Hand-over note: washing-equipment supplier, first visit

The customer sells pumps, hose reels and lances to contractors who wash facades, glass and solar panels. Those contractors now pay for lifts and rope crews. He wants a hexacopter with a pressure lance to add to his range, fed by a hose from the contractor's pump on the ground. He expects to take 100 a year and will service them himself, so his fitters must be able to change parts.

What it must do:
- Weigh 14 kg with its battery and carry 11 kg of hose and water. Take-off mass stops at 25 kg, his customers' operating limit.
- Hover for 25 minutes on a battery, and draw no more than 2,500 W in hover with no hose attached. His chargers are for 44.4 V packs.
- Wash at 220 bar with 20 L/min, and rinse at 120 bar with 50 L/min.
- Aim the jet in flight from 25 degrees above to 10 degrees below the aircraft's own level. Contractors want it square to the wall despite the recoil.
- Accept the hoses already in use: M22 x 1.5 nut, 14 mm plug with O-ring.
- Stand in a van rack bay 700 mm wide, 750 mm deep and 500 mm high, with the lance taken off. One person packs it on site with at most one spanner.
- Work from -10 to 40 °C, sealed to IPX5, because its own spray blows back.

Cost: he can sell it if our works cost stays under EUR 9,000, battery included.

Our side: we are a small aircraft builder with milling, turning, sheet work, composite lay-up, several kinds of printing and an assembly room. Outside firms cast, mould, extrude, forge, weld, coat and make electronics for us, and the usual trade catalogues are open.

# The design

**What the jet and the hose ask**

At 25 kg the aircraft weighs 245 N. Water at 120 bar leaves at about 155 m/s, so 50 L/min (0.83 kg/s) pushes back with 130 N; 20 L/min at 220 bar gives 70 N. To hold a level jet the aircraft must lean by atan(130/245) = 28 degrees, and the rotors must then give 277 N. I plan six rotors of 75 N each, 450 N in all. That is 1.8 times the weight and 1.6 times the 277 N; the room for gusts is to be tested.

The other large load is bending: 75 N at the end of every arm.

**Getting six rotors into a rack bay**

Propellers of 22 inches put the two middle motors 1,124 mm apart, so a rigid frame cannot enter a 700 mm bay. Arms that come off would fit, but then six power connectors are opened in the wet at every packing. I fold the arms and leave the leads connected.

Folded level, a rear arm would have to splay round the middle arm's root and lie outside it. So the middle arms swing forward level, while the hinges of the rear and front arms are rolled 38 and 32 degrees about the arm. Those arms swing downward as well, and the three on a side lie one over another. The packed aircraft is about 590 x 680 mm over the lance bracket, with its blades laid back, and 418 mm high over the satellite antenna.

**A fold that carries full thrust**

The worst arm has its motor 403 mm beyond the fold: 75 N x 0.403 m = 30 N m. The hinge pin alone should not take this. The end faces of root and sleeve abut, and a lock opposite the pin draws them together. The faces press at the top of a 34 mm round, 17 mm from the centre, so pin and lock together hold 1,780 N. The lock's share is 24/45.7 of that, or 930 N. I set its draw to 1,200 N.

A screw knob would do this, but its draw would depend on the hand that turns it, six times a day. I use a cam lever on a swing bolt. It goes past centre, a spring plunger pins it shut, and its M4 screw sets the draw and takes up wear. The cam bears on a 1.5 mm spring-steel plate, since the root behind it is soft aluminium.

Arms are bought carbon tube, 30 x 27 mm. At the sleeve's end the stress is 26.8 N m / 912 mm³ = 29 MPa. The bore also holds the leads in a coil, which pays out as the arm folds.

**Power for lift**

A propeller at full speed draws 26 A, about 1,150 W. At 6,500 rpm that is at most 1.7 N m, against the motor's 4.2 N m peak and 1.87 N m lasting. Hover at 25 kg takes an estimated 90 A in all, or 15 A a motor, at about 4,800 rpm: at most 1.3 N m. The 26 A at full speed would scale down to only about 63 A in hover, so both currents are to be measured. Leaning into full recoil at 277 N raises the average to at most 1.5 N m. The hose also hangs 127 mm behind the rotors' centre, and 8.6 kg there adds about 5 N to each rear rotor's load, so the motors' heat in a long rinse has to be tested. Full thrust is for short use only: scaled up from hover, it may ask 1.3 N m x 75/41 = 2.4 N m. That takes 15 A x (75/41)^1.5 = 37 A, so the controllers' 35 A limit and the board's 210 A must rise or thrust stops at 72 N. Full recoil pushes about 0.25 m below the centre of mass, which outdoes the hose and adds at least 8 N to each front rotor. These then ask 1.5 N m x 54/46 = 1.8 N m. A motor with a 15 mm stator lasts at only 1.4 N m, and a burnt-out one can drop the aircraft, so I take a 20 mm stator: 1.4 N m x 20/15 = 1.87 N m. That is only 4 % above an estimate, so the heat test decides. It makes the motor 5 mm taller. The pod under it is 5 mm shallower for that, so rotors and folded arms keep their places.

The brief's 2,500 W for 25 minutes is 1,050 Wh. A 12-cell, 30 Ah pack holds 1,330 Wh and leaves a fifth in reserve. It weighs 4.9 kg. It slides in from behind, and a gate dropped through the deck holds it. A distribution board for 210 A feeds six speed controllers limited to 35 A each.

**Aiming the lance**

A fixed lance would point 28 degrees down in a full-recoil lean, so it tilts: 31 degrees up, 14 down. At 14 degrees down the nozzle clears the floor by 24 mm, which sets the height of the legs.

The lance lies 47 mm below the tilt axis, so recoil gives 130 N x 0.047 m = 6.1 N m. With the weight, about 7.9 N m is needed. A sealed 14.7 N m servo, loaded to a third of stall, gives 4.9 N m directly on the axis, which is too little. Through a crank and link that gear it down at least 2.04 times it gives 10 N m. The bent hose's stiffness under pressure comes on top of the 7.9 N m and has to be measured. Two stainless ball bearings carry the cradle and take the recoil's push; only its moment reaches the servo, through the link.

The lance is stainless tube, 13.5 x 9 mm. At the thread root, 11.4 mm, 220 bar gives 93 MPa in the bore. The hose is 425 mm between crimps. Under pressure it may shorten by 4 % to 408 mm, and the raised lance asks 399 mm. Starting and stopping the pump works the jet, so no valve is carried. A stray jet can cut people, so we supply a dump valve for the pump, rated for 220 bar and 50 L/min. A spring holds it open, also when radio or power fails, and it shuts only while the pilot holds a radio switch.

**A body that is cheap at 100 a year**

A bottom plate and two upper ones, with the arm roots screwed between them, make a stiff box. Carbon plate of 2 mm would save about 1 kg per square metre against 1.5 mm aluminium. The cost aim decides for aluminium 6061: laser-cut and anodised. Two 6 mm laser-cut trusses join the plates.

Arm roots, sleeves, motor mounts and hubs are milled from 6061; inside corners are rounded for the cutter. Casting tools for so many shapes would not pay at this volume. Covers, bulkhead and leg sockets are printed in PA12 for the same reason. Legs and skids are 20 mm carbon tube. Motors, blades, servo, camera, radars, hose and, except for the distribution board, the electronics are bought.

**Keeping spray out and letting water go**

Apart from the speed controllers in the pods, the control electronics sit in one closed bay in the nose. Foam seals under the cover, under the deck's lip and up both rear seams form one ring. Camera, servo, height radar and nose laser connect through sealed panel sockets, and silicone closes the fixed seams. Water that stands would freeze at -10 °C, so pods, sensor boxes and battery tunnel have drain openings.

**Leads, assembly and service**

Each arm's leads end in a keyed plug inside the root's bore, within reach once the arm is folded. Heavy leads have bolted lugs and the rest plugs, so a fitter needs no soldering iron.

Frames, shells and roots go onto the bottom plate first, then the bulkhead. The tilt drive is built aside and hangs on four screws from below, so it comes off with the bay shut. Board, nose plate with its units, deck and nose cover follow; then leg sockets, water inlet, legs, arms, lance, blades and battery.

**Check against the brief**

- Mass 14 kg: missed. I estimate 16.4 kg, to be weighed.
- 11 kg of hose and water: missed within the 25 kg limit, which leaves 8.6 kg. Thrust is not what limits it. Would the buyer take this, or pay for a lighter body? Carbon plates alone, 0.2 square metres in all, save only 0.2 kg of the 2.4 kg missing; the rest is still to be found.
- 2,500 W without hose: to be tested. Scaling 90 A from 25 kg to 16.4 kg gives about 48 A, or 2,130 W.
- 25 minutes: missed at full load, where 30 Ah / 90 A is 20 minutes to empty. Without hose, 48 A would give about 38 minutes to empty, still to be tested. Does the buyer want 25 minutes with the hose? That takes 37.5 Ah, or 47 Ah with a fifth in reserve: 2.8 kg more battery, and as much less hose and water. The pack also grows by 205 mm x 17/30 = 116 mm in length, so tunnel and packed depth must be drawn again.
- 44.4 V: met, 12 cells x 3.7 V.
- 220 bar, 20 L/min: to be tested. The 1.5 mm nozzle passes 20 L/min at about 190 bar, which leaves 30 bar of the pump's 220 for losses in the hoses.
- 120 bar, 50 L/min: missed with 120 bar at the pump. The 1.5 mm nozzle would pass only 16 L/min at 120 bar, so a second nozzle of 2.7 mm for the quick coupler goes in the box. It passes 20 L/min x (2.7/1.5)² x √(120/190) = 51 L/min. For 50 L/min it needs 113 bar, and the 6 mm hose bore takes about 0.02 x 425/6 x 4.3 bar = 6 bar, which leaves 1 bar for the contractor's hose. Nozzle and bores must be sized anew, from losses still to be tested.
- Aim: met in range, 31 degrees up and 14 down for the 25 and 10 asked, but missed on a jet always square to the wall. Below about 22 kg flying mass, full recoil asks more lean than the lance can correct. It must tilt up atan(130/137) = 44 degrees, for 14 kg; link, servo place and hose need working out anew, and the nose laser must move out of the raised clamp's way.
- Hose connection: met, M22 x 1.5 with a 14 mm seat.
- Rack bay: met as drawn, about 590 x 680 x 418 mm in 700 x 750 x 500 mm.
- One person, one spanner: to be tested. Arms, blades and lance clamp open by hand, and so does the hose, by a quick coupler like the nozzle's. A screwed union would take a 19 mm spanner, with the round lance tube held against it by hand, and a new copper ring at each refitting. It could then come loose at 220 bar.
- Parts changed by the customer's fitters: missed in part. Most are screwed, clamped or plugged, but a front arm tube is glued and is changed with its sleeve. We supply both as one spare. Speed controllers, lamps, lasers, compass, arm sockets, the cams' steel plates and the skids' tees are glued too and need such spares.
- IPX5 and -10 to 40 °C: to be tested.
- Cost: not costed, so EUR 9,000 isn't shown; the parts list has to be priced. Laser-cut aluminium, printed covers and bought drives serve it.

Still open: middle and rear propellers pass 17 mm apart, so arm play at full thrust must be measured; only hinge friction holds folded arms, which need a strap for the van; the tilt servo has no brake, so without power recoil drives the lance onto its lower stop, which must be proved; and the motor branches have no fuses, because a blown one would drop the aircraft, so the pack's protection must be shown to cut a short before a lead burns.

To the buyer: the model below has neither the lance's wider tilt nor a lighter body or larger battery, nor yet the resized water bores, dump valve, second nozzle and strap. We release nothing until the wider tilt and these four are in, the open points are settled, the tests above are passed and both questions on load and flying time are answered.

design.py (build123d, millimetres) builds the pieces and their assembly, and ends with product, the parts list, where each made piece names the folder of its shop programs. Its other words: bodies: what moves as one, the first standing still; joins: how the copies of a body hold; joints: a tree, each at 0 in the pose drawn; stops: copies that meet at the end of a range; loops: pins that close a linkage; cables: drawn only; order: each copy with the way it comes from, and how far; show: about six seconds of the product at work; yearly: how many are made in a year; spec: the ratings, loads, sizes and flows of such a product; drives: what moves each axis; tools: tool points with their payload; balances: it walks, flies, swims or balances. Part 1 of 4:

FILE: design.py
"""Folding hexacopter that washes facades with a tilting pressure lance. Nose toward -y."""
import functools
import math
from collections import namedtuple

from build123d import *


# ---- Threads: size -> pitch, clearance hole
PITCH = {2.5: 0.45, 3: 0.5, 4: 0.7, 5: 0.8, 6: 1}
CLEAR = {2.5: 2.9, 3: 3.4, 4: 4.5, 5: 5.5}
PILOT_D, INSERT_D, INSERT_L = 2.3, 4, 5  # holes in nylon for 2.9 mm forming screws and M3 inserts
PIPE_D, PIPE_PITCH, PIPE_GRIP = 13.16, 1.337, 11  # G1/4 pipe thread, ISO 228
PORT_RING, END_RING = (18, 13.5, 1.5), (11.5, 8, 1)  # copper rings that seal the pipe threads
LEAD = 0.4  # chamfer at the mouth of a seat

# ---- Body
PLATE, WALL, GAP = 1.5, 1.8, 0.3
BELLY_Z, SEAM_Z, TOP_Z = 262, 304, 356  # underside of the bottom plate, tops of nose plate and deck
FLOOR_Z, MID_Z, DECK_Z = BELLY_Z + PLATE, SEAM_Z - PLATE, TOP_Z - PLATE
SIDE_X, WAIST_X, NOSE_Y, SEAM_Y, LIP_Y, TAIL_Y = 97, 85, -354, -48, -66, 200
SLOT_X, SLOT_Y, SLOT_Z = 32, -182, 325  # the slot that holds the lance bracket
WELL_Y = -290  # from here back the nose plate spans the slot and ties the two front roots together
CHEEK_NOTCH, CRANK_NOTCH, FRONT_NOTCH = (21.6, -238), 10.5, (19.6, -299)
SLOT_LASER = (22.7, -330)  # it looks past the raised lance
TUNNEL_X, TUNNEL_WINDOWS, RAIL_X, RAIL_H, RAIL_RAMP = 74, ((-28, 62), (98, 158)), (60, 68), 3.5, 22  # battery tunnel
FRAME_X, FRAME_T, FRAME_RAIL, FRAME_ENDS, FRAME_STEP = 81, 6, 7, (-278, 138), -44  # side frames
FRAME_BAYS, FRAME_POST = ((-274, -229), (-223, -180), (-174, -127), (-121, -86), (-79, -46)), (37, 42)
FRAME_DECK, FRAME_MID, FRAME_FLOOR = (-13, 50, 86, 109), (-268, -150, -82), (-268, -168, -100, 15)
NOSE_TOPS = ((SEAM_Y, TOP_Z), (LIP_Y, TOP_Z), (-240, 350), (NOSE_Y - 2, 347))
NOSE_CORNER, NOSE_FRONT_X, SHOULDER = -297, 43, ((0, 16), (6, 6), (14, 0))
BOSS_Z, RADAR_AT, RADAR_TILT, RADAR_SIZE, RADAR_HOLES = 380, (0, -362, 364), 15, (54, 43), (46, 35)
BOSS_FOOT, BOSS_CROWN, BOSS_CORNER, BOSS_BLEND = (45, -352, -220, 344), (28, -340, -280, BOSS_Z), 10, 4  # half width, front, rear, height
COVER_REAR, COVER_FRONT = (46, -56), (42, -342)
COVER_SIDE = ((87.5, -240), (87.5, -162))  # screws from below that keep the long gaskets pressed
GASKET_W, GASKET_T, GASKET_ROOM, RADAR_PORT, VENT_AT = 4, 1.5, 1, (35, 23), (-55, -75)
RIM_T, RIM_ROOM, SEAM_FLANGE, SEAM_X = 3, 2, 3, 78  # thicker foam under the nose cover's rim and up its rear seams
DRAINS, DRAIN_HOLE = ((44, -320), (-44, -320), (-25, -75)), 6  # in the bay's floor, ahead and aft
WING_SCREWS = ((110, 15), (138, 104))
WALL_SCREWS, LINER_SCREW, BULKHEAD_SCREW = ((91, -250), (91, -190)), (37, -196), (62, -41.5)
GNSS_AT, ROD_AT, ROD_WALL, VENT_HOLE = (106, 112), (SIDE_X, -75, 330), 3.5, 6.2
SMA_D, SMA_PITCH, SMA_FLAT, SMA_NUT = 6.35, 0.706, 2.7, 1.8  # SMA bulkhead jack, 1/4-36 UNS with one flat
SMA_REACH = 9.5  # each jack stands so far out of its wall: the antenna seats on it while its skirt is still clear
GATE_Y, GATE_W, GATE_T = 170, 78, 2
GATE_TONGUE, GATE_BOLT, GATE_BOLT_Z, GATE_TRAVEL = (50, 13.5), 5, 5.5, 5.5  # a spring bolt under the tail catches the gate's tongue
GATE_LATCH_Y, GATE_LATCH, GATE_FLANGE, GATE_HOLES = GATE_Y + 1.5, (12, 24, 10), (30, 5), (10.5, 14)
BATTERY, PACK_NOSE, PACK_SEAL, PACK_SEAL_ROOM = (147, 205, 87), (42, 20, 4), 6, 4
BATTERY_Y = GATE_Y - GATE_T / 2 - GAP - BATTERY[1]  # the pack's front, on the bulkhead
SOCKET_X, SOCKET_Z, SOCKET_HOLES, SOCKET_FLANGE, SOCKET_TAIL = 11, 283, 28, 4, 11  # one socket a pole
PIN_CONTACT, PACK_MOUTH, PACK_CONTACT = 10, (10.6, 5), 15  # the pins are on the aircraft; the pack's live contacts lie behind insulating mouths
SOCKET_SCREWS = [(s * SOCKET_X, SOCKET_Z + d * SOCKET_HOLES / 2) for s in (1, -1) for d in (1, -1)]
BOARD, BOARD_AT, BOARD_HOLES, STANDOFF = (116, 94, 2), (0, -131), [(s * x, y) for x, y in ((14, -41), (24, 9), (52.5, 41)) for s in (1, -1)], 8
BOARD_Z, BOARD_CORNER = FLOOR_Z + STANDOFF, 4
OUTLETS, OUTLET_STEP, INLET_PAD = {"front": (45.5, -35), "mid": (46, -15), "rear": (46, 24)}, 6.5, (SOCKET_X, 19)
# Press-fit screw terminal: thread, side, height and pins in a row; its ring lug: diameter, thickness, barrel and length
Terminal = namedtuple("Terminal", "size side high pins ring thick barrel reach")
ARM_TERMINAL, MAIN_TERMINAL, PRESS_PIN = Terminal(4, 7, 7.5, 3, 8, 0.8, 5.6, 17), Terminal(6, 13, 9, 5, 12, 1.8, 8.4, 26), (1.5, 2.54, 3.5)  # hole, pitch, length
AUX_PLUG, PILOT_PLUG, SENSOR_PLUGS = (23, -30), (0, -16), [(0, y) for y in (-28, -35, -42)]
FUSE_AT, FUSE_PEG = (27, -19.5), 2.7  # middle of a fuse holder and the hole for its peg
SIGNAL_PLUGS, SIGNAL_Y = {"front": 6.5, "rear": 17.5, "mid": 28.5}, -2
# Electronic units: place, size, sockets in a row, the sides that have a row (1: rear), and cooling fins
Unit = namedtuple("Unit", "at size plugs rows fins")
CONTROLLER, COMPUTER = Unit((0, -100, SEAM_Z), (86, 44, 22), 6, (1, -1), 0), Unit((0, -185, SEAM_Z), (100, 60, 26), 6, (1, -1), 10)
RADIO, RECEIVER = Unit((37, -262, SEAM_Z), (70, 30, 16), 5, (1,), 4), Unit((-35, -262, SEAM_Z), (50, 30, 12), 2, (1,), 0)
POWER_MODULE, REGULATOR = (Unit((x, -240, FLOOR_Z), (40, 42, 16), 3, (1,), 6) for x in (56, -56))
COMPASS = Unit((0, -305, BOSS_Z - WALL - 12), (26, 26, 12), 1, (1,), 0)  # under the boss's crown, 220 mm from the battery leads
COMPUTER_HOLES, PORT_STEP, PORT_Z, PORT_DEPTH = (86, 46), 13, 7, 1.5
HEIGHT_RADAR_AT, HEIGHT_RADAR_HOLES = (62, -141), 110
# Every lead leaves the bay by a sealed panel socket: its place, and the heading of its elbow plug
PANELS = {"camera": (-45, -272, BELLY_Z, 180), "servo": (-69, -185, BELLY_Z, -90), "radar": (27, -74, BELLY_Z, -90), "laser": (-8, -301, SLOT_Z, 0)}
PANEL_D, PANEL_PITCH, PANEL_FLAT, PANEL_OUT, PANEL_IN, PANEL_BORE, PANEL_ELBOW = 9, 0.5, 4.1, 5, 8.5, 6, (14, 11)
RISER, RISER_Y, TERMINAL_WINDOW = (124, 27), -138.5, (-76, -57)  # openings in the nose plate, for cables and over the battery leads

# ---- Arms: face on the body, heading, height, stub, reach to the motor, sleeve, fold, hinge side, and the roll that takes the hinge below
# level. The front arms swing back and the rear arms forward, both downward, so that all three of a side lie one over the other.
Arm = namedtuple("Arm", "x y heading z stub reach sleeve fold hand roll")
ARM = {
    "front": Arm(106, -336, -40, 283, 66, 332, 74, 146, -1, 32),
    "mid": Arm(139, 56, -5.5, 329, 22, 425, 46, 93, 1, 0),
    "rear": Arm(127, 154, 64, 329, 22, 425, 46, 140, 1, 38),
}
TUBE_D, TUBE_BORE, SLEEVE_D, WIRE_BORE, TUBE_STOP = 30, 27, 34, 25, 6
TUBE_SEAT = {"front": 30.1, "rear": 30.04}  # glued, clamped
DOWEL_D, DOWEL_L, SLEEVE_DOWEL, POD_DOWEL = 3, 5, 34, -62  # pins that clock and hold both ends of a tube
FORK_L, NECK_STUB, BORE_LEAD = 22, 33, 1
ARM_SOCKET, ARM_PLUG, ARM_PLUG_D = (-26, -12), (-21, 8), 17  # in the root's bore, where a hand reaches it once the arm is folded
HINGE_Y, KNUCKLE_R, LUG_Z, FORK_Z, FORK_PLAY, FORK_LEAD = -24, 6, 6, 13, 0.2, 0.8
PIN_D, PIN_COLLAR, BUSH_D, BUSH_L, BUSH_FLANGE, BUSH_PRESS, BLEND = 5, 9, 7, 5, (11, 1), 0.04, 4.2  # flanged bush after ISO 3547
FORK_GAP, KNUCKLE_IN = LUG_Z + BUSH_FLANGE[1], HINGE_Y + KNUCKLE_R - 0.5
# Each arm is locked by a cam lever on a swing bolt. The bolt's screw sets the draw and takes up wear: 1200 N, where full thrust asks 930.
# The cam lifts 0.45 and goes past centre, and a spring plunger pins the shut lever to the sleeve
PAD_Z, PAD_Y, RIDGE_X, RIDGE_Y, DRAW_Y, DRAW_D, DRAW_L, DRAW_SLOT = 7, 18, 22.5, 26, 21.7, 4, 35, 4.4
CATCH_X, CATCH_Y, CATCH_FLOOR, CATCH_SLOT, STRIKE_T = -6, 24, 15.6, 4.6, 1.5
CATCH_ROOT = 2.1  # the catch carries the whole draw, so its root is round
CAM_R, CAM_THROW, CAM_PAST, CAM_PRESS, CAM_NECK = 5.5, 0.8, 15, 0.02, 2.1
CAM_X, CAM_Y = CATCH_X - STRIKE_T + CAM_PRESS - CAM_R, DRAW_Y - CAM_THROW * math.sin(math.radians(CAM_PAST))
LATCH_X, LATCH_NUT, LATCH_OPEN, PIVOT_PLAY = CAM_X - CAM_THROW * math.cos(math.radians(CAM_PAST)), 7, 80, 0.05
LATCH, LATCH_HEAD, LATCH_T = {"front": (80, 15), "rear": (56, 12)}, (19, 22), 3  # end and width of the handles, and of the head
TRUNNION_X, TRUNNION_D, TRUNNION_FLAT, HEAD_POCKET, HEAD_FLOOR = 18, 6, 2, ((17.5, 27), 7.4), 16.8
HEAD_EDGE = (TRUNNION_FLAT + 3.2, 3.5)  # of the screw's head: it meets the pocket's floor when the bolt has swung clear of the catch
DRAW_SWING = round(math.degrees(math.asin((DRAW_Y - HEAD_FLOOR) / math.hypot(*HEAD_EDGE)) - math.atan2(*HEAD_EDGE[::-1])), 1)
SAFETY_X, SAFETY_THREAD, SAFETY_PIN, SAFETY_HOLE, SAFETY_BITE, SAFETY_TRAVEL, SAFETY_CHEEK = 6, 5, 2.5, 3, 2.1, 2.5, (10, 17.2)
SAFETY_RAMP, STRADDLE = (2.8, PAD_Z + 0.5), PAD_Z + 0.2  # a cone in each edge of the ridge pushes the pin back as the lever shuts
EAR_BOLTS, EAR_Y, SLIT, SLIT_SAW = (5, 14), -22, 1.2, 40
FRONT_BLOCK, FRONT_HOLES = (50, 44), [(x, y) for x in (-6, -44) for y in (-18, 18)]
POST_DEPTH, POST_WALL, POST_CAP, POST_PAD, POST_STEP = 30, 2, 5, 17.5, 2.2
POST_Y = {"mid": (-20, 20), "rear": (-19.5, 37)}
POST_FOOT = {"mid": [(x, y) for x in (-9, -25) for y in (-12, 12)], "rear": [(x, y) for x in (-9, -24) for y in (-11.5, 29)]}
POST_HEAD = {"mid": POST_FOOT["mid"], "rear": [(-24, -11.5), (-24, 29)]}

# ---- Power pods; the arm lies toward -x
POD_D, POD_LOW, POD_TOP, POD_WALL, POD_ROOF, POD_LID = 70, -17.5, 8, 1.8, 2.5, 1.5
NECK_END, NECK_RING, NECK_ROOT, TUBE_END, NECK_D = -92, -48, -37, -40, 35
FLANGE_Y, FLANGE_T, CAP_SCREWS, SPLIT = 25, 6, [(x, y) for x in (-87, -78) for y in (-21, 21)], 0.4
CAP_SEAT, CAP_BORE = 5, 6.5
POD_WIRE_Z, POD_WIRE_D, LAMP_WIRE_D, PHASE_D, SHAFT_HOLE_D, LID_HOLE = -4, 16, 4, 10, 18, (-22, 0)
DRAIN_D, LID_DRAIN, BOX_DRAINS = 4, (38, 0), ((0, 23), (0, -23), (-25, 0))
LAMP_X, LAMP_W, LID_CIRCLE, MOTOR_CIRCLE, PHASE_HOLE = 45, 34, 61, 32, (-24, 0)
MOTOR_H, MOTOR_BASE, STATOR_D, STATOR_Z, MOTOR_SHAFT, MOTOR_BEARINGS = 36, 4, 62, (8, 28), 10, (1, 24)
HUB_Z, HUB_CIRCLE, HUB_FLOOR, HUB_POST, PIVOT_X = POD_TOP + MOTOR_H, 24, 4, 11, 27
BLADE_T, WASHER_T, STRAP_T, HUB_STOP, HUB_H, SPIGOT = 5, 0.5, 3, 18, 14, MOTOR_SHAFT + 0.02
# Bolt and locknut clamp strap, spacer and hub solid; the blade swings on the spacer, and a wave washer sets its friction
PIVOT_D, PIVOT_L, PIVOT_BOLT, WAVE_ROOM, NUT_POCKET = 6, 9, 4.2, 0.7, (11.4, 7.2, 6.2)
STRAP_HOLE = 6
BLADE_Z = HUB_POST + WASHER_T + BLADE_T / 2
STRAP_Z = HUB_POST + 2 * WASHER_T + BLADE_T + WAVE_ROOM
# Blade rows: distance from the pivot, leading and trailing edge, thickness, pitch. 17 mm stay between middle and rear rotors.
BLADE = ((7, 6.6, 6.6, 4, 0), (25, 12, 14, 4.5, 10), (43, 16, 26, 4.3, 17), (62, 17, 31, 4, 18), (84, 16.5, 29.5, 3.7, 16), (108, 15.5, 27, 3.4, 13.5),
         (133, 14.5, 24.5, 3.1, 12), (158, 13.5, 22, 2.8, 10.5), (183, 12.5, 19.5, 2.5, 9.3), (208, 11.5, 17, 2.2, 8.3), (227, 10.6, 14.8, 1.9, 7.5),
         (242, 9.7, 13, 1.7, 6.9), (252.5, 4.5, 12, 1.4, 6.5))
BLADE_FOLD = (-132, 134)
SENSOR_BOX, BOX_CORNER, BOX_RIB, BOX_SCREW, BOX_SEAT, BOX_PANEL = (60, 56, 30), 11, 37, 35, 1.5, (24, 22)
# Station: arm, side, angle of the blades, sense of turning (1: anticlockwise from above). Three turn each way, and each against its mirror image.
STATIONS = (("front", 1, 58, -1), ("mid", 1, -86, -1), ("rear", 1, 60, 1), ("rear", -1, 48, -1), ("mid", -1, 67, 1), ("front", -1, -46, 1))

# ---- Landing gear
LEG_D, LEG_BORE, LEG_LEAN, LEG_Y, LEG_ENDS = 20, 18, 14, (-52, 80), (13, 248)
SKID_X, SKID_Z, SKID_ENDS = 152, 13, (-285, 235)
SOCKET_D, SOCKET_L, BRIDGE_HOLE, BRIDGE_PAD, TEE_H = 26, 66, 16.5, 6, 52
BRIDGE_W, BRIDGE_H, BRIDGE_FLANGE, BRIDGE_WEB = 24, 27, 3.5, 3
LEG_SPAN = (BELLY_Z - SKID_Z) / math.cos(math.radians(LEG_LEAN))
CLAMP_X, CLAMP_W, BRIDGE_CLAMPS, TEE_CLAMP = 13.2, 10, (LEG_SPAN - 58, LEG_SPAN - 34), 44

# ---- Lance; its pieces are drawn about the tilt axis
TILT_AT, TILT_POSE, TILT_RANGE = (-288, 208), 3, (-34, 11)  # axis and end angles
CHEEK_X, CHEEK_T, HANGER_X, HANGER_T, HANGER_TOP = 11, 8, 22, 8, BELLY_Z - TILT_AT[1]
HORN, NOSE_PIN, KNOB, CROSS_D, JOURNAL = (0, 66), (-116, -21), (-141, -21), 8, 8
STOP_R, STOP_ANGLE, STOP_D, STOP_SEAT, STOP_PAST = 30, 70, 8, 3.2, 0.5  # a bar between the hangers, in slots of both cheeks
BEARING, BEARING_LIP = (JOURNAL, 15.99, 5), 13.5  # N7 seat of a 688-2RS ball bearing
HANGER_SCREWS, HANGER_EAR = {1: (-29, 64), -1: (-29, 138)}, (7, 5)  # from below, so that the drive comes off with the bay shut
HANGER_WINDOWS = {1: [((-15, 0), (18, 47))], -1: [((-15, 0), (18, 47)), ((21, 42), (22, 47))]}
SERVO_AT, SERVO_X, CRANK, CRANK_POSE, CRANK_PIN, CRANK_THREAD = (70, 36), -11, 32, -20, 6, 5
SERVO_SIZE, SERVO_NOSE, SERVO_EARS, LINK_T = (65, 30, 48), 15, [(x, y) for x in (-20, 55) for y in (-8.5, 8.5)], 4
LANCE_Z, LANCE_D, LANCE_BORE, LANCE_ENDS = -47, 13.5, 9, (74, 487)
CLAMP_Y, CLAMP_HALF, CLAMP_H = (-160, -126), 15, 28
CLAMP_SCREWS = [(y, LANCE_Z + z) for y in (-155, -131) for z in (-10.5, 10.5)]
HOSE_D, HOSE_END, GUARD_L, GUARD_SAG, GUARD_WIRE, GUARD_TURNS = 14, 54, 150, 10, 3.6, 16
HAT_X, HAT_Z, HAT_T, HAT_Y, HAT_SCREWS, HAT_SLOPE = 22, 202, 3, (103, 144), (109, 132), 50  # inlet bracket, far enough back for the hose's bend
ELBOW, ELBOW_PORT, INLET_Y, INLET_HOLE, HAT_BRIM = (22, 38, 28), (-27, 17), 128, 19.5, FRAME_X + 7
PIPE_CORE, ELBOW_THREAD, ELBOW_CORE, ELBOW_SCREWS, ELBOW_TAP = 11.8, 12, (22, 16), ((6.5, -19), (-6.5, -19)), 7.5
CAMERA_AT, CAMERA_BOX, CAMERA_SCREWS = (-57, -318, 220), (-94, -36, -338, -288, 22), ((-42, -332), (-42, -294), (-68, -294))

ADD, CUT, KEEP = Mode.ADD, Mode.SUBTRACT, Mode.INTERSECT


# ---- Sketching aids
def level(z):
    return Plane.XY.offset(z)


def across(x):
    """Sketch plane (y, z) at x, facing +x."""
    return Plane.YZ.offset(x)


def facing(y):
    """Sketch plane (x, z) at y, facing -y."""
    return Plane.XZ.offset(-y)


def turned(point, degrees):
    c, s = math.cos(math.radians(degrees)), math.sin(math.radians(degrees))
    return point[0] * c - point[1] * s, point[0] * s + point[1] * c


def ring_of(diameter, count=4, start=45):
    return [turned((diameter / 2, 0), start + 360 * k / count) for k in range(count)]


def corners(size, at=(0, 0)):
    return [(at[0] + i * size[0] / 2, at[1] + j * size[1] / 2) for i in (1, -1) for j in (1, -1)]


def both(*spots):
    return [(s * x, y) for s in (1, -1) for x, y in spots]


def mirrored(half):
    return [*half, *((-p[0], *p[1:]) for p in reversed(half))]


def on_arm(kind, x, y):
    """A point of the body's right side, given from the face of an arm root."""
    a = ARM[kind]
    dx, dy = turned((x, y), a.heading)
    return a.x + dx, a.y + dy


def outline(points, plane=Plane.XY, radius=0):
    """A polygon as a face on the plane; a third number on a point rounds that corner."""
    spots, edges, ends = [Vector(p[:2]) for p in points], [], []
    for k, corner in enumerate(spots):
        back, on = (spots[k - 1] - corner).normalized(), (spots[(k + 1) % len(spots)] - corner).normalized()
        r, half = points[k][2] if len(points[k]) > 2 else radius, math.radians(back.get_angle(on)) / 2
        ends.append([corner + way * (r / math.tan(half)) for way in (back, on)])
        edges.append([Edge.make_three_point_arc(ends[k][0], corner + (back + on).normalized() * (r / math.sin(half) - r), ends[k][1])] if r else [])
    for k, arc in enumerate(edges):
        start, end = ends[k][1], ends[(k + 1) % len(spots)][0]
        arc += [Edge.make_line(start, end)] if (end - start).length > 1e-6 else []
    face = Face(Wire([e for run in edges for e in run]))
    return plane * (face if face.normal_at().Z > 0 else -face)


def prism(points, plane, amount, mode=ADD, radius=0):
    extrude(outline(points, plane, radius), amount, dir=plane.z_dir, mode=mode)


def block(plane, u, v, amount, mode=ADD, radius=0):
    prism([(u[0], v[0]), (u[1], v[0]), (u[1], v[1]), (u[0], v[1])], plane, amount, mode, radius)


def pegs(plane, spots, diameter, amount, mode=ADD):
    with BuildSketch(plane) as sketch:
        with Locations(*spots):
            Circle(diameter / 2)
    extrude(sketch.sketch, amount, dir=plane.z_dir, mode=mode)


def holes(plane, spots, diameter, amount):
    pegs(plane, spots, diameter, amount, CUT)


def tapped(plane, spots, size, amount):
    """Blind threads with their deeper core holes."""
    holes(plane, spots, size, amount)
    holes(plane, spots, size - PITCH[size], amount + math.copysign(3 * PITCH[size], amount))


def lead_in(plane, spots, diameter, way, size=LEAD):
    """Chamfers the mouths of bores that run along (1) or against (-1) the plane's normal."""
    r = diameter / 2
    for x, y in spots:
        mouth = Plane(plane.from_local_coords((x, y)), z_dir=plane.z_dir * way)
        add(Solid.make_cone(r + size, r - 0.2, size + 0.2, mouth), mode=CUT)


def keyed(plane, spot, diameter, flat, amount, mode=ADD):
    """A round with one flat, so far from its centre."""
    with BuildSketch(plane) as sketch:
        with Locations(spot):
            Circle(diameter / 2)
        with Locations((spot[0] + flat, spot[1])):
            Rectangle(diameter, diameter, align=(Align.MIN, Align.CENTER), mode=CUT)
    extrude(sketch.sketch, amount, dir=plane.z_dir, mode=mode)


def jack_hole(plane, spot, amount):
    keyed(plane, spot, SMA_D + 0.2, SMA_FLAT + 0.1, amount, CUT)


def panel_plane(name, z=None):
    """The outer face at a panel socket; its x is the heading of the plug."""
    x, y, face, heading = PANELS[name]
    return Plane((x, y, face if z is None else z), (*turned((1, 0), heading), 0), (0, 0, -1))


def panel_hole(plane):
    keyed(plane, (0, 0), PANEL_D + 0.2, PANEL_FLAT + 0.1, -PLATE, CUT)


def hexagon(plane, flats, amount, mode=ADD):
    prism(ring_of(flats / math.cos(math.pi / 6), 6, 0), plane, amount, mode)


def lathe(profile, mode=ADD):
    """Revolves (radius, z) about z."""
    revolve(outline(profile, Plane.XZ), Axis.Z, mode=mode)


def span(width, at=0):
    return at - width / 2, at + width / 2


O = [(0, 0)]

# ---- Outlines of the body, right half
WING_CORNER = 88.42  # along the middle root's face, to the rear root's
WING = [(WAIST_X, -18), on_arm("mid", 0, -22.5), on_arm("mid", 0, WING_CORNER), on_arm("rear", 0, 42), (TUNNEL_X, 174)]
WING_WAIST = (SIDE_X, -6)
TAIL = [(TUNNEL_X - 3, TAIL_Y, 3)]
PROW = [(90, NOSE_Y - 1, 12), (*on_arm("front", 2, 27), 6), (SIDE_X, -291, 4)]
LEG_SCREWS = [(FRAME_X, y + d) for y in LEG_Y for d in (-BRIDGE_HOLE, BRIDGE_HOLE)]
FRONT_SCREWS = [on_arm("front", *p) for p in FRONT_HOLES]
DECK_SCREWS = both(*[on_arm(k, *p) for k in POST_HEAD for p in POST_HEAD[k]], *[(FRAME_X, y) for y in FRAME_DECK])
MID_SCREWS = both(*FRONT_SCREWS, *[(FRAME_X, y) for y in FRAME_MID])
FLOOR_SCREWS = both(*[(FRAME_X, y) for y in FRAME_FLOOR])
ROOT_SCREWS = both(*FRONT_SCREWS, *[on_arm(k, *p) for k in POST_FOOT for p in POST_FOOT[k]])
SHELL_SCREWS = both(*WING_SCREWS, *WALL_SCREWS, LINER_SCREW, BULKHEAD_SCREW)
BRACKET_SCREWS = both(*[(FRAME_X, y) for y in HAT_SCREWS])
TILT_SCREWS = [(s * (HANGER_X + HANGER_T / 2), TILT_AT[0] + y) for s in (1, -1) for y in HANGER_SCREWS[s]]
HEIGHT_SCREWS = [(HEIGHT_RADAR_AT[0], y) for y in span(HEIGHT_RADAR_HOLES, HEIGHT_RADAR_AT[1])]
BOARD_SCREWS = [(BOARD_AT[0] + x, BOARD_AT[1] + y) for x, y in BOARD_HOLES]
ELBOW_HOLES = [(x, INLET_Y + y) for x, y in ELBOW_SCREWS]
GATE_SCREWS, COVER_SCREWS = both((GATE_HOLES[0], GATE_LATCH_Y + GATE_HOLES[1])), both(COVER_FRONT, *COVER_SIDE)
CLINCH_HOLE, WIRE_HOLE_D, DRIVER_HOLE = 5.4, 8, 7
BOTTOM_HOLES = {CLEAR[3]: [*FLOOR_SCREWS, *ROOT_SCREWS, *SHELL_SCREWS, *BRACKET_SCREWS, *both(*LEG_SCREWS), *COVER_SCREWS, *BOARD_SCREWS, *HEIGHT_SCREWS,
                           *CAMERA_SCREWS, *GATE_SCREWS], CLINCH_HOLE: TILT_SCREWS, VENT_HOLE: [VENT_AT], DRAIN_HOLE: DRAINS}
DECK_HOLES = DECK_SCREWS + both(COVER_REAR)
NOSE_HOLES = MID_SCREWS + COVER_SCREWS + corners(COMPUTER_HOLES, COMPUTER.at)
RADAR_PLANE = Plane(RADAR_AT, (1, 0, 0), (0, *turned((-1, 0), -RADAR_TILT)))


# ---- Plates and frames
def make_deck_plate():
    with BuildPart() as part:
        edge = [(68, LIP_Y, 8), (WAIST_X, SEAM_Y - 4, 3), (*WING[0], 4), *[(*p, 1.5) for p in WING[1:4]], (*WING[4], 4), *TAIL]
        prism(mirrored(edge), level(0), PLATE)
        holes(level(0), DECK_HOLES, CLEAR[3], PLATE)
        jack_hole(level(0), GNSS_AT, PLATE)
        block(level(0), span(GATE_W + 4), span(GATE_T + 0.6, GATE_Y), PLATE, CUT, 1.1)
    return part.part


def make_nose_plate():
    with BuildPart() as part:
        prism(mirrored([(SLOT_X, WELL_Y, 8), (SLOT_X, NOSE_Y - 1), *PROW, (SIDE_X, SEAM_Y - GAP)]), level(0), PLATE)
        holes(level(0), NOSE_HOLES, CLEAR[3], PLATE)
        holes(level(0), [*CAMERA_SCREWS, *HEIGHT_SCREWS], DRIVER_HOLE, PLATE)  # camera and radar come off with this plate in place
        block(level(0), span(RISER[0]), span(RISER[1], RISER_Y), PLATE, CUT, 8)
        block(level(0), span(RISER[0]), TERMINAL_WINDOW, PLATE, CUT, 8)
    return part.part


def make_bottom_plate():
    with BuildPart() as part:
        notch = [(CRANK_NOTCH, SLOT_Y, 7), (CRANK_NOTCH, CHEEK_NOTCH[1], 2), (*CHEEK_NOTCH, 6), (CHEEK_NOTCH[0], FRONT_NOTCH[1], 3),
                 (FRONT_NOTCH[0], FRONT_NOTCH[1] - 5, 3), (FRONT_NOTCH[0], NOSE_Y - 1)]
        prism(mirrored([*notch, *PROW, (*WING_WAIST, 4), *[(*p, 1.5) for p in WING[1:4]], (*WING[4], 4), *TAIL]), level(0), PLATE)
        for diameter, spots in BOTTOM_HOLES.items():
            holes(level(0), spots, diameter, PLATE)
        for name in ("camera", "servo", "radar"):
            panel_hole(panel_plane(name, 0))
        block(level(0), span(GATE_TONGUE[0] + 3), span(GATE_T + 0.6, GATE_Y), PLATE, CUT, 1.1)
        for y in TUNNEL_WINDOWS:
            block(level(0), span(2 * RAIL_X[0] - 12), y, PLATE, CUT, 12)  # drain and vent the battery tunnel
    return part.part


FRAME_LOW, FRAME_HIGH = MID_Z - FLOOR_Z, DECK_Z - FLOOR_Z
FRAME_TAPS = ((0, -1, sorted([*FRAME_FLOOR, *HAT_SCREWS, *[y for _, y in LEG_SCREWS]])), (FRAME_LOW, 1, FRAME_MID), (FRAME_HIGH, 1, FRAME_DECK))


def make_side_frame():
    # A truss in (y, z), lying flat. At the step two diagonals take the nose's upper rail on to deck and floor
    (y0, y1), r, step, (ahead, behind) = FRAME_ENDS, FRAME_RAIL, FRAME_STEP, FRAME_POST
    low, high, back = FRAME_LOW - r, FRAME_HIGH - r, step + 5
    with BuildPart() as part:
        prism([(y0, 0), (y1, 0), (y1, FRAME_HIGH), (step, FRAME_HIGH), (step, FRAME_LOW, 3.9), (y0, FRAME_LOW)], level(0), FRAME_T)
        for y in FRAME_BAYS:
            block(level(0), y, (r, low - 2 * (y == FRAME_BAYS[-1])), FRAME_T, CUT, 5)
        for window in ([(back, 44), (back, high), (24, high)], [(-30, 35), (ahead, 78), (ahead, 9)], [(back, r), (back, 29), (24, r)],
                       [(behind, r), (behind, high), (y1 - 12, r)], [(behind + 7, high), (y1 - 5, high), (y1 - 5, r)]):
            prism(window, level(0), FRAME_T, CUT, 3)
        for y, way, spots in FRAME_TAPS:
            holes(facing(y), [(x, FRAME_T / 2) for x in spots], 3, way * (r + 2))
    return part.part


# ---- Covers
def shoulder(top, inset):
    """The two facets between the body's side and its top, in (x, z)."""
    return [(SIDE_X - dx - inset * k, top - dz - inset * (1.4 - k)) for (dx, dz), k in zip(SHOULDER, (1, 0.7, 0.4))]


def radar_boss(inset):
    with BuildPart() as boss:
        loft([outline(mirrored([(x - inset, front + inset), (x - inset, rear - inset)]), level(z - inset), BOSS_CORNER - inset)
              for x, front, rear, z in (BOSS_FOOT, BOSS_CROWN)], ruled=True)
        fillet(boss.edges().group_by(Axis.Z)[-1], BOSS_BLEND - inset)
    return boss.part


def nose_skin(inset):
    """The faceted nose as a solid; with an inset, the room in it."""
    rear, boss = [(SEAM_Y + 1, TOP_Z)] if inset else [], radar_boss(inset)
    with BuildPart() as skin:
        loft([outline(mirrored([(SIDE_X - inset, SEAM_Z - inset), *shoulder(top, inset)]), facing(y)) for y, top in rear + list(NOSE_TOPS)[bool(inset):]], ruled=True)
        front = NOSE_TOPS[-1][0] + inset
        plan = [(NOSE_FRONT_X - 0.4 * inset, front, 4), (SIDE_X + 2 - inset, NOSE_CORNER + 2.2 + 0.4 * inset), (SIDE_X + 2, SEAM_Y + 2)]
        prism(mirrored(plan), level(SEAM_Z - 5), 60, KEEP)
        add(boss)
        if not inset:
            fillet(skin.edges(Select.NEW), BOSS_BLEND)
    return skin.part


def nose_rim(inset):
    """The nose cover's edge on its plate, round the slot and open at the rear."""
    front = NOSE_TOPS[-1][0] + inset
    return [(SLOT_X + inset, WELL_Y + inset), (SLOT_X + inset, front), (NOSE_FRONT_X - 0.4 * inset, front),
            (SIDE_X - inset, NOSE_CORNER + 0.4 * inset), (SIDE_X - inset, SEAM_Y - RIM_ROOM)]


def rim_strip(outer, inner):
    return mirrored([*nose_rim(outer)])[5:] + mirrored(nose_rim(outer))[:5] + (mirrored(nose_rim(inner))[5:] + mirrored(nose_rim(inner))[:5])[::-1]


def lip_strip(play):
    """The gasket's way under the deck's lip."""
    def edge(inset):
        return mirrored([(WAIST_X - inset, SEAM_Y - GAP + play), (WAIST_X - inset, SEAM_Y - 4 + 0.45 * inset), (68 - 0.35 * inset, LIP_Y + inset)])
    return edge(1.5 - play) + edge(1.5 + GASKET_W + play)[::-1]


def seam_band(outer, play):
    """A band inside the right shoulder at the cover's rear seam, from the nose plate up to the deck, in (x, z)."""
    def edge(inset, x):
        side, corner, top = shoulder(TOP_Z, inset)
        return [(side[0], SEAM_Z), side, corner, (x, corner[1] + (top[1] - corner[1]) * (corner[0] - x) / (corner[0] - top[0])), (x, DECK_Z)]
    return edge(outer, WAIST_X + play) + edge(WALL + GASKET_W + play, SEAM_X - play)[::-1]


def radar_ring(plane, play, amount, mode=ADD):
    block(plane, *(span(size + 2 * (GASKET_W + play)) for size in RADAR_PORT), amount, mode, GASKET_W + 2 + play)
    block(plane, *map(span, RADAR_PORT), -5 if mode == CUT else amount, CUT, 2)


def rod_plane(side):
    return Plane((side * ROD_AT[0], *ROD_AT[1:]), (0, side, 0), (side, 0, 0))


def make_nose_cover():
    outer, room = nose_skin(0), nose_skin(WALL)
    with BuildPart() as part:
        add(outer)
        add(room, mode=CUT)
        block(level(SEAM_Z), span(2 * (SLOT_X + WALL)), (NOSE_Y - 1, WELL_Y + WALL), SLOT_Z + PLATE - SEAM_Z)
        prism(rim_strip(1, WALL + GASKET_W), level(SEAM_Z + RIM_ROOM), WALL)  # ledge that presses the gasket
        pegs(level(SEAM_Z), both(COVER_FRONT), 8, 12)
        for s in (1, -1):
            boss = ((SLOT_X + 1, NOSE_Y - 1), (NOSE_FRONT_X - 1, NOSE_Y - 1), (51, -345), (46, -337), (SLOT_X + 1, -337))
            prism([(s * x, y) for x, y in boss], level(SEAM_Z + RIM_ROOM), 11)
            for x, y in COVER_SIDE:
                block(level(SEAM_Z), (s * (x - 4), s * (SIDE_X - WALL - GASKET_W - 0.2)), span(8, y), 12)
                block(level(SEAM_Z + RIM_ROOM), (s * x, s * (SIDE_X - 1)), span(8, y), 12 - RIM_ROOM)
            prism([(s * x, max(z, SEAM_Z + RIM_ROOM)) for x, z in seam_band(1, 0)], facing(SEAM_Y), RIM_ROOM + SEAM_FLANGE)
        block(level(DECK_Z - 2.5), span(160), (LIP_Y - 3, SEAM_Y), 3.5)  # ledge under the deck
        block(level(DECK_Z - 2.5), span(2 * WAIST_X), (LIP_Y + 1, SEAM_Y), 2.5)
        pegs(level(DECK_Z - 9), both(COVER_REAR), 9, 8)
        block(RADAR_PLANE, span(RADAR_SIZE[0] - 1), span(RADAR_SIZE[1] - 1), -23, radius=3)
        block(RADAR_PLANE.offset(-4), span(41), span(29), -26, CUT, 2)
        radar_ring(RADAR_PLANE, GAP, -GASKET_ROOM, CUT)
        holes(RADAR_PLANE, corners(RADAR_HOLES), 1.7, -10)
        block(level(SEAM_Z), span(2 * SLOT_X), (NOSE_Y - 20, WELL_Y), SLOT_Z - SEAM_Z, CUT)
        prism(mirrored([(68 + GAP, LIP_Y - GAP), (WAIST_X + GAP, SEAM_Y - 4.3), (WAIST_X + GAP, SEAM_Y + 1)]), level(DECK_Z), 5, CUT)
        prism(lip_strip(GAP), level(DECK_Z), -GASKET_ROOM, CUT)
        block(level(SEAM_Z), span(200), (SEAM_Y - GAP, SEAM_Y + 2), 60, CUT)
        holes(level(DECK_Z), both(COVER_REAR), INSERT_D, -7.5)
        holes(level(SEAM_Z), COVER_SCREWS, INSERT_D, 10)
        panel_hole(panel_plane("laser"))
        for s in (1, -1):
            prism([(s * x, z) for x, z in seam_band(WALL, GAP)], facing(SEAM_Y), RIM_ROOM, CUT)  # room of the seam gasket
            block(across(s * (SIDE_X - 1)), span(30, ROD_AT[1]), (SEAM_Z + RIM_ROOM, ROD_AT[2] + 10), s * (1 - ROD_WALL))  # backs the antenna
            jack_hole(rod_plane(s), (0, 0), -ROD_WALL)
    return part.part


def make_nose_gasket():
    with BuildPart() as part:
        prism(rim_strip(WALL + GAP, WALL + GASKET_W), level(0), RIM_T)
    return part.part


def make_deck_gasket():
    with BuildPart() as part:
        prism(lip_strip(0), level(0), GASKET_T)
        block(level(0), span(2 * WAIST_X), (SEAM_Y - RIM_ROOM, SEAM_Y), GASKET_T, CUT)
    return part.part


def make_radar_gasket():
    with BuildPart() as part:
        radar_ring(level(0), 0, GASKET_T)
    return part.part


def make_seam_gasket():
    # Its ends press on nose plate and deck, and its face on the ends of their gaskets: the four make one closed ring
    squeeze = {SEAM_Z: -0.5, DECK_Z: 0.5}
    with BuildPart() as part:
        prism([(x, z + squeeze.get(z, 0)) for x, z in seam_band(WALL + GAP, 0)], level(-RIM_T / 2), RIM_T)
    return part.part


def wing_skin(inset):
    with BuildPart() as skin:
        with BuildSketch(level(FLOOR_Z - inset)) as plan:
            add(outline([(TUNNEL_X, SEAM_Y - 10), (WAIST_X, SEAM_Y - 10), *WING]))
            if inset:
                offset(amount=-inset, kind=Kind.INTERSECTION)
        extrude(plan.sketch, FRAME_HIGH + 2 * inset)
        facets = shoulder(TOP_Z, inset)
        prism([(TUNNEL_X + 4, FLOOR_Z - inset), (SIDE_X - inset, FLOOR_Z - inset), *facets, (TUNNEL_X + 4, facets[-1][1])],
              facing(WING_WAIST[1] + 2 * inset), WING_WAIST[1] - SEAM_Y + 6)
    return skin.part


def make_right_wing_shell():
    outer, room = wing_skin(0), wing_skin(WALL)
    with BuildPart() as part:
        add(outer)
        add(room, mode=CUT)
        for (x, y), wall in zip(WING_SCREWS, ((113, 11.5), (143, 103.5))):
            pegs(level(FLOOR_Z), [(x, y)], 7, 12)
            pegs(level(FLOOR_Z), [((x + wall[0]) / 2 - 0.5, (y + wall[1]) / 2 + 0.5)], 6, 12)
        holes(level(FLOOR_Z), WING_SCREWS, PILOT_D, 10)
        block(level(FLOOR_Z), (TUNNEL_X, 150), (SEAM_Y, TAIL_Y), FRAME_HIGH, KEEP)
        block(level(FLOOR_Z), span(FRAME_T + 2 * GAP, FRAME_X), (SEAM_Y, FRAME_ENDS[1] + GAP), FRAME_HIGH, CUT)
        prism([(x, MID_Z if z == SEAM_Z else z) for x, z in seam_band(1, 0)], facing(SEAM_Y), -SEAM_FLANGE)  # carries the seam gasket
        for kind in POST_Y:
            pad = POST_PAD + GAP
            prism([on_arm(kind, x, y) for x, y in ((-3, -pad), (1, -pad), (1, pad), (-3, pad))], level(2 * ARM[kind].z - DECK_Z - GAP), 60, CUT)
        # A rail with a ramp at the tail carries the battery in, over the gate latch's screws
        front, tail = BATTERY_Y + GAP, TAIL_Y - 1
        rail = [(front, 0), (tail, 0), (tail, 0.8), (tail - RAIL_RAMP, RAIL_H), (front, RAIL_H)]
        prism([(y, FLOOR_Z + z) for y, z in rail], across(RAIL_X[0]), RAIL_X[1] - RAIL_X[0])
        block(level(FLOOR_Z), (RAIL_X[1] - 1, TUNNEL_X + 1), (front, GATE_Y), WALL)
    return part.part


def make_left_wing_shell():
    right = make_right_wing_shell()
    with BuildPart() as part:
        add(right)
        mirror(about=Plane.YZ, mode=Mode.REPLACE)
    return part.part


def front_footprint(side):
    length, half = FRONT_BLOCK[0] + GAP, FRONT_BLOCK[1] / 2 + GAP
    return [(side * x, y) for x, y in (on_arm("front", *p) for p in ((9, -half), (9, half), (-length, half), (-length, -half)))]


def make_side_wall():
    with BuildPart() as part:
        block(level(0), (SIDE_X - WALL, SIDE_X), (-302, SEAM_Y - GAP), FRAME_LOW)
        for x, y in (*WALL_SCREWS, *COVER_SIDE):
            block(level(0), (x - 3.2, SIDE_X - 1), span(6.4, y), FRAME_LOW, radius=1)
        holes(level(0), WALL_SCREWS, PILOT_D, FRAME_LOW)
        holes(level(0), COVER_SIDE, CLEAR[3], FRAME_LOW)
        prism(front_footprint(1), level(0), FRAME_LOW, CUT)
    return part.part


def make_slot_liner():
    x, y = SLOT_X + WALL, SLOT_Y + WALL
    with BuildPart() as part:
        prism(mirrored([(x, y), (x, NOSE_Y + WALL), (94, NOSE_Y + WALL), (94, NOSE_Y)]), level(0), FRAME_LOW)
        for s in (1, -1):
            block(level(0), (s * (x - 1), s * (COVER_FRONT[0] + 4)), (NOSE_Y + 1, COVER_FRONT[1] + 4), FRAME_LOW, radius=1)
            block(level(0), (s * (x - 1), s * (LINER_SCREW[0] + 3.5)), span(7, LINER_SCREW[1]), 12, radius=1)
            prism(front_footprint(s), level(0), FRAME_LOW, CUT)
        block(level(0), span(2 * SLOT_X), (NOSE_Y - 1, SLOT_Y), FRAME_LOW, CUT)
        holes(level(0), both(COVER_FRONT), CLEAR[3], FRAME_LOW)
        holes(level(0), both(LINER_SCREW), PILOT_D, 10)
    return part.part


def pack_nose(plane, play, amount, mode=ADD):
    """The boss round the battery's contacts."""
    with BuildSketch(plane) as sketch:
        SlotOverall(PACK_NOSE[0] + 2 * play, PACK_NOSE[1] + 2 * play)
    extrude(sketch.sketch, amount, dir=plane.z_dir, mode=mode)


BULKHEAD_X, BULKHEAD_H = TUNNEL_X - GASKET_ROOM, FRAME_HIGH - GASKET_ROOM


def make_bulkhead():
    # Closes the electronics bay. It stops the battery and guides its nose, so that the pins carry neither
    deep, plugs = BATTERY_Y - SEAM_Y, Plane((0, BATTERY_Y, SOCKET_Z - FLOOR_Z), (1, 0, 0), (0, -1, 0))
    with BuildPart() as part:
        block(level(0), span(2 * BULKHEAD_X), (SEAM_Y, BATTERY_Y), BULKHEAD_H)
        for x in ((-56, -26), (26, 56)):
            block(facing(SEAM_Y + WALL), x, (2, FRAME_LOW - 1), -deep, CUT, 3)
        for x in ((2 - BULKHEAD_X, -25), (-23, 23), (25, BULKHEAD_X - 2)):
            block(facing(SEAM_Y + WALL), x, (FRAME_LOW + 2, BULKHEAD_H - 2), -deep, CUT, 3)
        block(facing(SEAM_Y), span(2 * BULKHEAD_X - 20), (FRAME_LOW - 1, FRAME_LOW + 2), GAP - 0.1)  # leans on the nose plate's edge
        pack_nose(plugs, 0.2, PACK_NOSE[2] + PACK_SEAL_ROOM, CUT)
        holes(plugs, both((SOCKET_X, 0)), PIN_CONTACT + 1.2, deep)
        holes(facing(SEAM_Y), [(x, z - FLOOR_Z) for x, z in SOCKET_SCREWS], PILOT_D, 1.5 - deep)
        holes(level(0), both(BULKHEAD_SCREW), PILOT_D, 10)
    return part.part


def make_bulkhead_tape():
    squeeze = GASKET_T - GASKET_ROOM
    with BuildPart() as part:
        block(facing(GASKET_W / 2), span(2 * (TUNNEL_X + squeeze)), (0, FRAME_HIGH + squeeze), GASKET_W)
        block(facing(GASKET_W / 2), span(2 * BULKHEAD_X), (0, BULKHEAD_H), GASKET_W, CUT)
    return part.part


def make_plug_gasket():
    # The pack's nose squeezes it by a third, which seals each pole by itself
    with BuildPart() as part:
        pack_nose(level(0), 0, PACK_SEAL)
        holes(level(0), both((SOCKET_X, 0)), PIN_CONTACT + 0.4, PACK_SEAL)
    return part.part


def make_battery_gate():
    # Drops through the deck's slit behind the battery and stands on the floor: its weight keeps it in, and the bolt locks its tongue
    (width, length), high = GATE_TONGUE, TOP_Z + 0.5 - FLOOR_Z
    with BuildPart() as part:
        prism(mirrored([(width / 2 - 2, -length, 2), (width / 2, -PLATE - 2, 5), (width / 2, 0, 0.5), (GATE_W / 2, 0, 1), (GATE_W / 2, high, 1)]), level(0), GATE_T)
        block(level(0), span(GATE_W - 24), (16, high - 16), GATE_T, CUT, 8)
        holes(level(0), [(0, -PLATE - GATE_BOLT_Z)], GATE_BOLT + 0.6, GATE_T)
    return part.part


def make_gate_latch():
    width, length, high = GATE_LATCH
    with BuildPart() as part:
        block(level(0), span(width), (0, length), -high, radius=1)
        block(level(0), span(GATE_FLANGE[0]), span(12, GATE_HOLES[1]), -GATE_FLANGE[1], radius=3)
        holes(level(0), both(GATE_HOLES), 3, -GATE_FLANGE[1])
        holes(facing(0), [(0, -GATE_BOLT_Z)], GATE_BOLT + 0.1, -length)
        holes(facing(2), [(0, -GATE_BOLT_Z)], GATE_BOLT + 2.1, -2 - GATE_TRAVEL)
    return part.part


def make_gate_bolt():
    # The falling gate pushes its bevel back; the square underside then holds the tongue
    axis, r, length = [(0, -GATE_BOLT_Z)], GATE_BOLT / 2, GATE_LATCH[1]
    with BuildPart() as part:
        pegs(facing(-GATE_BOLT), axis, GATE_BOLT, -GATE_BOLT - length)
        pegs(facing(2), axis, GATE_BOLT + 2, -2)
        pegs(facing(length), axis, 10, -6)
        prism([(-GATE_BOLT, 0.5 - r - GATE_BOLT_Z), (-0.5, r - GATE_BOLT_Z), (-GATE_BOLT, r - GATE_BOLT_Z)], across(-r), GATE_BOLT, CUT)
    return part.part


# ---- Fold joints; x runs out along the arm from the parting face, the hinge lies toward -y
def barrel(x, rib_z, pad_y):
    """The section of stub and sleeve: a round with the hinge rib and the latch pad."""
    with BuildSketch(across(x)) as sketch:
        Circle(SLEEVE_D / 2)
        Rectangle(KNUCKLE_R - HINGE_Y, 2 * rib_z, align=(Align.MAX, Align.CENTER))
        Rectangle(pad_y, 2 * PAD_Z, align=(Align.MIN, Align.CENTER))
        fillet([v for v in sketch.vertices() if abs(math.hypot(v.X, v.Y) - SLEEVE_D / 2) < 0.01 and abs(v.Y) > 1], BLEND)
    return sketch.sketch


def knuckle(way, z, height):
    """The half round that reaches past the parting face."""
    with BuildSketch(level(z)) as sketch:
        with Locations((0, HINGE_Y)):
            Circle(KNUCKLE_R)
        with Locations((way * KNUCKLE_R, KNUCKLE_IN)):
            Rectangle(2 * KNUCKLE_R, 3 * KNUCKLE_R, align=(Align.CENTER, Align.MAX), mode=KEEP)
    extrude(sketch.sketch, height)


def fold_stop(kind):
    """Depth of the fork's slot: the sleeve's rib meets its edge when the arm is folded."""
    return KNUCKLE_R * math.tan(math.radians(ARM[kind].fold / 2))

FORK_SLOT = (-FORK_GAP, FORK_GAP + FORK_PLAY)


def catch_slot(plane, amount):
    block(plane, (DRAW_Y - CATCH_SLOT / 2, 32), span(CATCH_SLOT), amount, CUT, CATCH_SLOT / 2)


@functools.cache
def fork(kind):
    """Stub, fork and latch catch, common to all arm roots."""
    with BuildPart() as part:
        extrude(barrel(0, FORK_Z, CATCH_Y), -FORK_L)
        knuckle(1, -FORK_Z, 2 * FORK_Z)
        block(across(-fold_stop(kind)), (-35, -14), FORK_SLOT, 30, CUT, 3.1)
        low, high = FORK_SLOT
        prism([(KNUCKLE_R - FORK_LEAD, low), (KNUCKLE_R, low - FORK_LEAD), (KNUCKLE_R, high + FORK_LEAD), (KNUCKLE_R - FORK_LEAD, high)], facing(KNUCKLE_IN), 12, CUT)
        prism([(-FORK_L, CATCH_FLOOR), (CATCH_X, CATCH_FLOOR, CATCH_ROOT), (CATCH_X, 30), (-FORK_L, 30)], level(-12), 24, CUT)
        catch_slot(across(0), CATCH_X)
        holes(level(-FORK_Z), [(0, HINGE_Y)], PIN_D, 2 * FORK_Z)
        holes(level(0), [(0, HINGE_Y)], PIN_COLLAR, FORK_Z)
        lead_in(level(FORK_Z), [(0, HINGE_Y)], PIN_COLLAR, -1)
        lead_in(across(0), O, WIRE_BORE, -1, BORE_LEAD)
    return Rot(ARM[kind].roll, 0, 0) * part.part


def front_root(hand):
    face, (length, width), stub = -ARM["front"].stub, FRONT_BLOCK, fork("front")
    with BuildPart() as part:
        add(stub)
        pegs(across(face), O, NECK_STUB, -face - FORK_L)
        block(level(-FRAME_LOW / 2), (face - length, face), span(width), FRAME_LOW)
        cross = [(-3, 13.5), (-10.5, 13.5), (-10.5, 20), (-39.5, 20), (-39.5, 13.5), (-48, 13.5)]
        prism([(face + x, s * y) for s in (1, -1) for x, y in cross[::s]], level(-FRAME_LOW / 2), FRAME_LOW, CUT, 3.2)
        holes(across(0), O, WIRE_BORE, face - length)
        for s in (1, -1):
            tapped(level(s * FRAME_LOW / 2), [(face + x, y) for x, y in FRONT_HOLES], 3, -s * 8)
        if hand < 0:
            mirror(about=Plane.XZ, mode=Mode.REPLACE)
    return part.part


def make_right_front_root():
    return front_root(-1)


def make_left_front_root():
    return front_root(1)


def post(kind, hand):
    """An arm root that stands between bottom plate and deck: a box, open toward the body's middle."""
    a, (y0, y1), stub = ARM[kind], POST_Y[kind], fork(kind)
    face, low, top = -a.stub, FLOOR_Z - a.z, DECK_Z - a.z
    with BuildPart() as part:
        add(stub)
        block(across(face), span(2 * POST_PAD), (-top, top), -POST_STEP)
        block(across(face - POST_STEP), (y0, y1), (low, top), POST_STEP - POST_DEPTH)
        block(across(face - POST_STEP - POST_WALL), (y0 + POST_WALL, y1 - POST_WALL), (low + POST_CAP, top - POST_CAP), -POST_DEPTH, CUT, 4.2)
        holes(across(0), O, WIRE_BORE, face - 6)
        holes(level(top), [(face + x, y) for x, y in POST_HEAD[kind]], 3, -POST_CAP - 3)
        holes(level(low), [(face + x, y) for x, y in POST_FOOT[kind]], 3, POST_CAP + 3)
        if hand < 0:
            mirror(about=Plane.XZ, mode=Mode.REPLACE)
    return part.part


def make_right_middle_root():
    return post("mid", 1)


def make_left_middle_root():
    return post("mid", -1)


def make_right_rear_root():
    return post("rear", 1)


def make_left_rear_root():
    return post("rear", -1)


def slit_saw_at():
    return ARM["rear"].sleeve - 10, -TUBE_D / 2 + 4 - SLIT_SAW / 2


def sleeve(kind):
    length, rib = ARM[kind].sleeve, EAR_Y - 4 if kind == "rear" else -19
    with BuildPart() as part:
        extrude(barrel(0, LUG_Z, RIDGE_Y), length)
        knuckle(-1, -LUG_Z, 2 * LUG_Z)
        outside = HINGE_Y - KNUCKLE_R
        prism([(FORK_L, outside), (FORK_L + rib - outside, rib, 4.2), (length + 1, rib), (length + 1, -40), (FORK_L, -40)], level(-10), 20, CUT)
        block(level(-10), (RIDGE_X, length + 1), (PAD_Y, 30), 20, CUT)
        block(facing(DRAW_Y - DRAW_D / 2), (-1, RIDGE_X), span(DRAW_SLOT), -10, CUT)
        block(facing(HEAD_FLOOR), HEAD_POCKET[0], span(HEAD_POCKET[1]), -12, CUT, 2.1)
        holes(level(-10), [(TRUNNION_X, DRAW_Y)], TRUNNION_D, 20)
        holes(level(-10), [(SAFETY_X, DRAW_Y)], SAFETY_HOLE, 20)
        for s in (1, -1):
            add(Solid.make_cone(SAFETY_RAMP[0], 0, SAFETY_RAMP[0], facing(RIDGE_Y).shift_origin((SAFETY_X, RIDGE_Y, s * SAFETY_RAMP[1]))), mode=CUT)
        holes(facing(PAD_Y), [(SLEEVE_DOWEL, 0)], DOWEL_D - 0.02, DOWEL_L)
        holes(across(0), O, WIRE_BORE, length)
        holes(across(TUBE_STOP), O, TUBE_SEAT[kind], length)
        lead_in(across(length), O, TUBE_SEAT[kind], -1)
        lead_in(across(0), O, WIRE_BORE, 1, BORE_LEAD)
        holes(level(-10), [(0, HINGE_Y)], BUSH_D, 20)
        for s in (1, -1):
            lead_in(level(s * LUG_Z), [(0, HINGE_Y)], BUSH_D, -s)
        if kind == "rear":
            x, y = slit_saw_at()
            holes(level(-10), [(length - d, EAR_Y) for d in EAR_BOLTS], CLEAR[3], 20)
            holes(level(-SLIT / 2), [(x, y)], SLIT_SAW, SLIT)
            block(level(-SLIT / 2), (x, length + 5), span(SLIT_SAW, y), SLIT, CUT)
    return part.part


def make_front_sleeve():
    return sleeve("front")


def make_rear_sleeve():
    return sleeve("rear")


def latch(kind):
    """A flat lever with the cam under its head, and two cheeks that straddle the sleeve's ridge and take the plunger."""
    (tail, handle), (neck, head), rear, back = LATCH[kind], LATCH_HEAD, CAM_X - CAM_R, RIDGE_Y + LATCH_T
    (x0, x1), low = span(SAFETY_CHEEK[0], SAFETY_X), SAFETY_CHEEK[1]
    slot_end = LATCH_X + LATCH_NUT / 2 * math.cos(math.radians(LATCH_OPEN) + math.asin(DRAW_D / LATCH_NUT))
    half = [(rear, head / 2, 3), (neck, head / 2, 3.5), (neck + 5, handle / 2, 3.5), (tail, handle / 2, 2)]
    with BuildPart() as part:
        with BuildSketch(level(-head / 2)) as side:
            add(outline([(rear, CAM_Y), (CAM_X, CAM_Y), (CAM_X, RIDGE_Y), (x0, RIDGE_Y, CAM_NECK), (x0, low, 2), (x1, low, 2), (x1, RIDGE_Y, CAM_NECK),
                         (tail, RIDGE_Y), (tail, back), (rear, back, 4)]))
            with Locations((CAM_X, CAM_Y)):
                Circle(CAM_R)
            fillet([v for v in side.vertices() if abs(v.Y - RIDGE_Y) < 0.01 and v.X < CAM_X + CAM_R], CAM_NECK)
        extrude(amount=head)
        prism([*half, *[(x, -z, r) for x, z, r in half[::-1]]], facing(back), back, KEEP)
        block(facing(RIDGE_Y), (x0 - CAM_NECK - 1, x1 + CAM_NECK + 1), span(2 * STRADDLE), RIDGE_Y, CUT)
        # The slot's end meets the screw when the lever is open
        block(facing(DRAW_Y + DRAW_SLOT / 2), (slot_end, -1), span(DRAW_SLOT), RIDGE_Y, CUT, DRAW_SLOT / 2)
        holes(level(-head / 2), [(LATCH_X, DRAW_Y)], LATCH_NUT, head)
        holes(level(-head / 2), [(SAFETY_X, DRAW_Y)], SAFETY_THREAD, head)
    return part.part


def make_front_latch():
    return latch("front")


def make_rear_latch():
    return latch("rear")


def make_strike_plate():
    # Hard steel on the catch, for the cam to bear on
    with BuildPart() as part:
        block(level(0), (CATCH_FLOOR + CATCH_ROOT, CATCH_Y), span(2 * PAD_Z), STRIKE_T, radius=0.5)
        catch_slot(level(0), STRIKE_T)
    return part.part


LATCH_NUT_L, TRUNNION_L = LATCH_HEAD[1] - 0.4, 2 * PAD_Z - 0.4


def make_latch_nut():
    with BuildPart() as part:
        pegs(level(-LATCH_NUT_L / 2), O, LATCH_NUT - PIVOT_PLAY, LATCH_NUT_L)
        chamfer(part.edges().filter_by(GeomType.CIRCLE), LEAD)
        holes(across(-LATCH_NUT), O, DRAW_D, 2 * LATCH_NUT)
    return part.part


def make_trunnion():
    with BuildPart() as part:
        pegs(level(-TRUNNION_L / 2), O, TRUNNION_D - PIVOT_PLAY, TRUNNION_L)
        chamfer(part.edges().filter_by(GeomType.CIRCLE), LEAD)
        block(across(TRUNNION_FLAT), span(TRUNNION_D), span(TRUNNION_L), TRUNNION_D, CUT)
        holes(across(-TRUNNION_D), O, DRAW_D + 0.1, 2 * TRUNNION_D)
    return part.part


SAFETY_GRIP = LATCH_HEAD[1] / 2 - STRADDLE


def make_safety_plunger():
    with BuildPart() as part:
        pegs(level(0), O, SAFETY_THREAD, -SAFETY_GRIP)
        hexagon(level(0), 7, 4)
        holes(level(4), O, SAFETY_PIN + 0.05, -4 - SAFETY_GRIP)
        holes(level(-2), O, 3.5, 1.5 + SAFETY_TRAVEL)
    return part.part
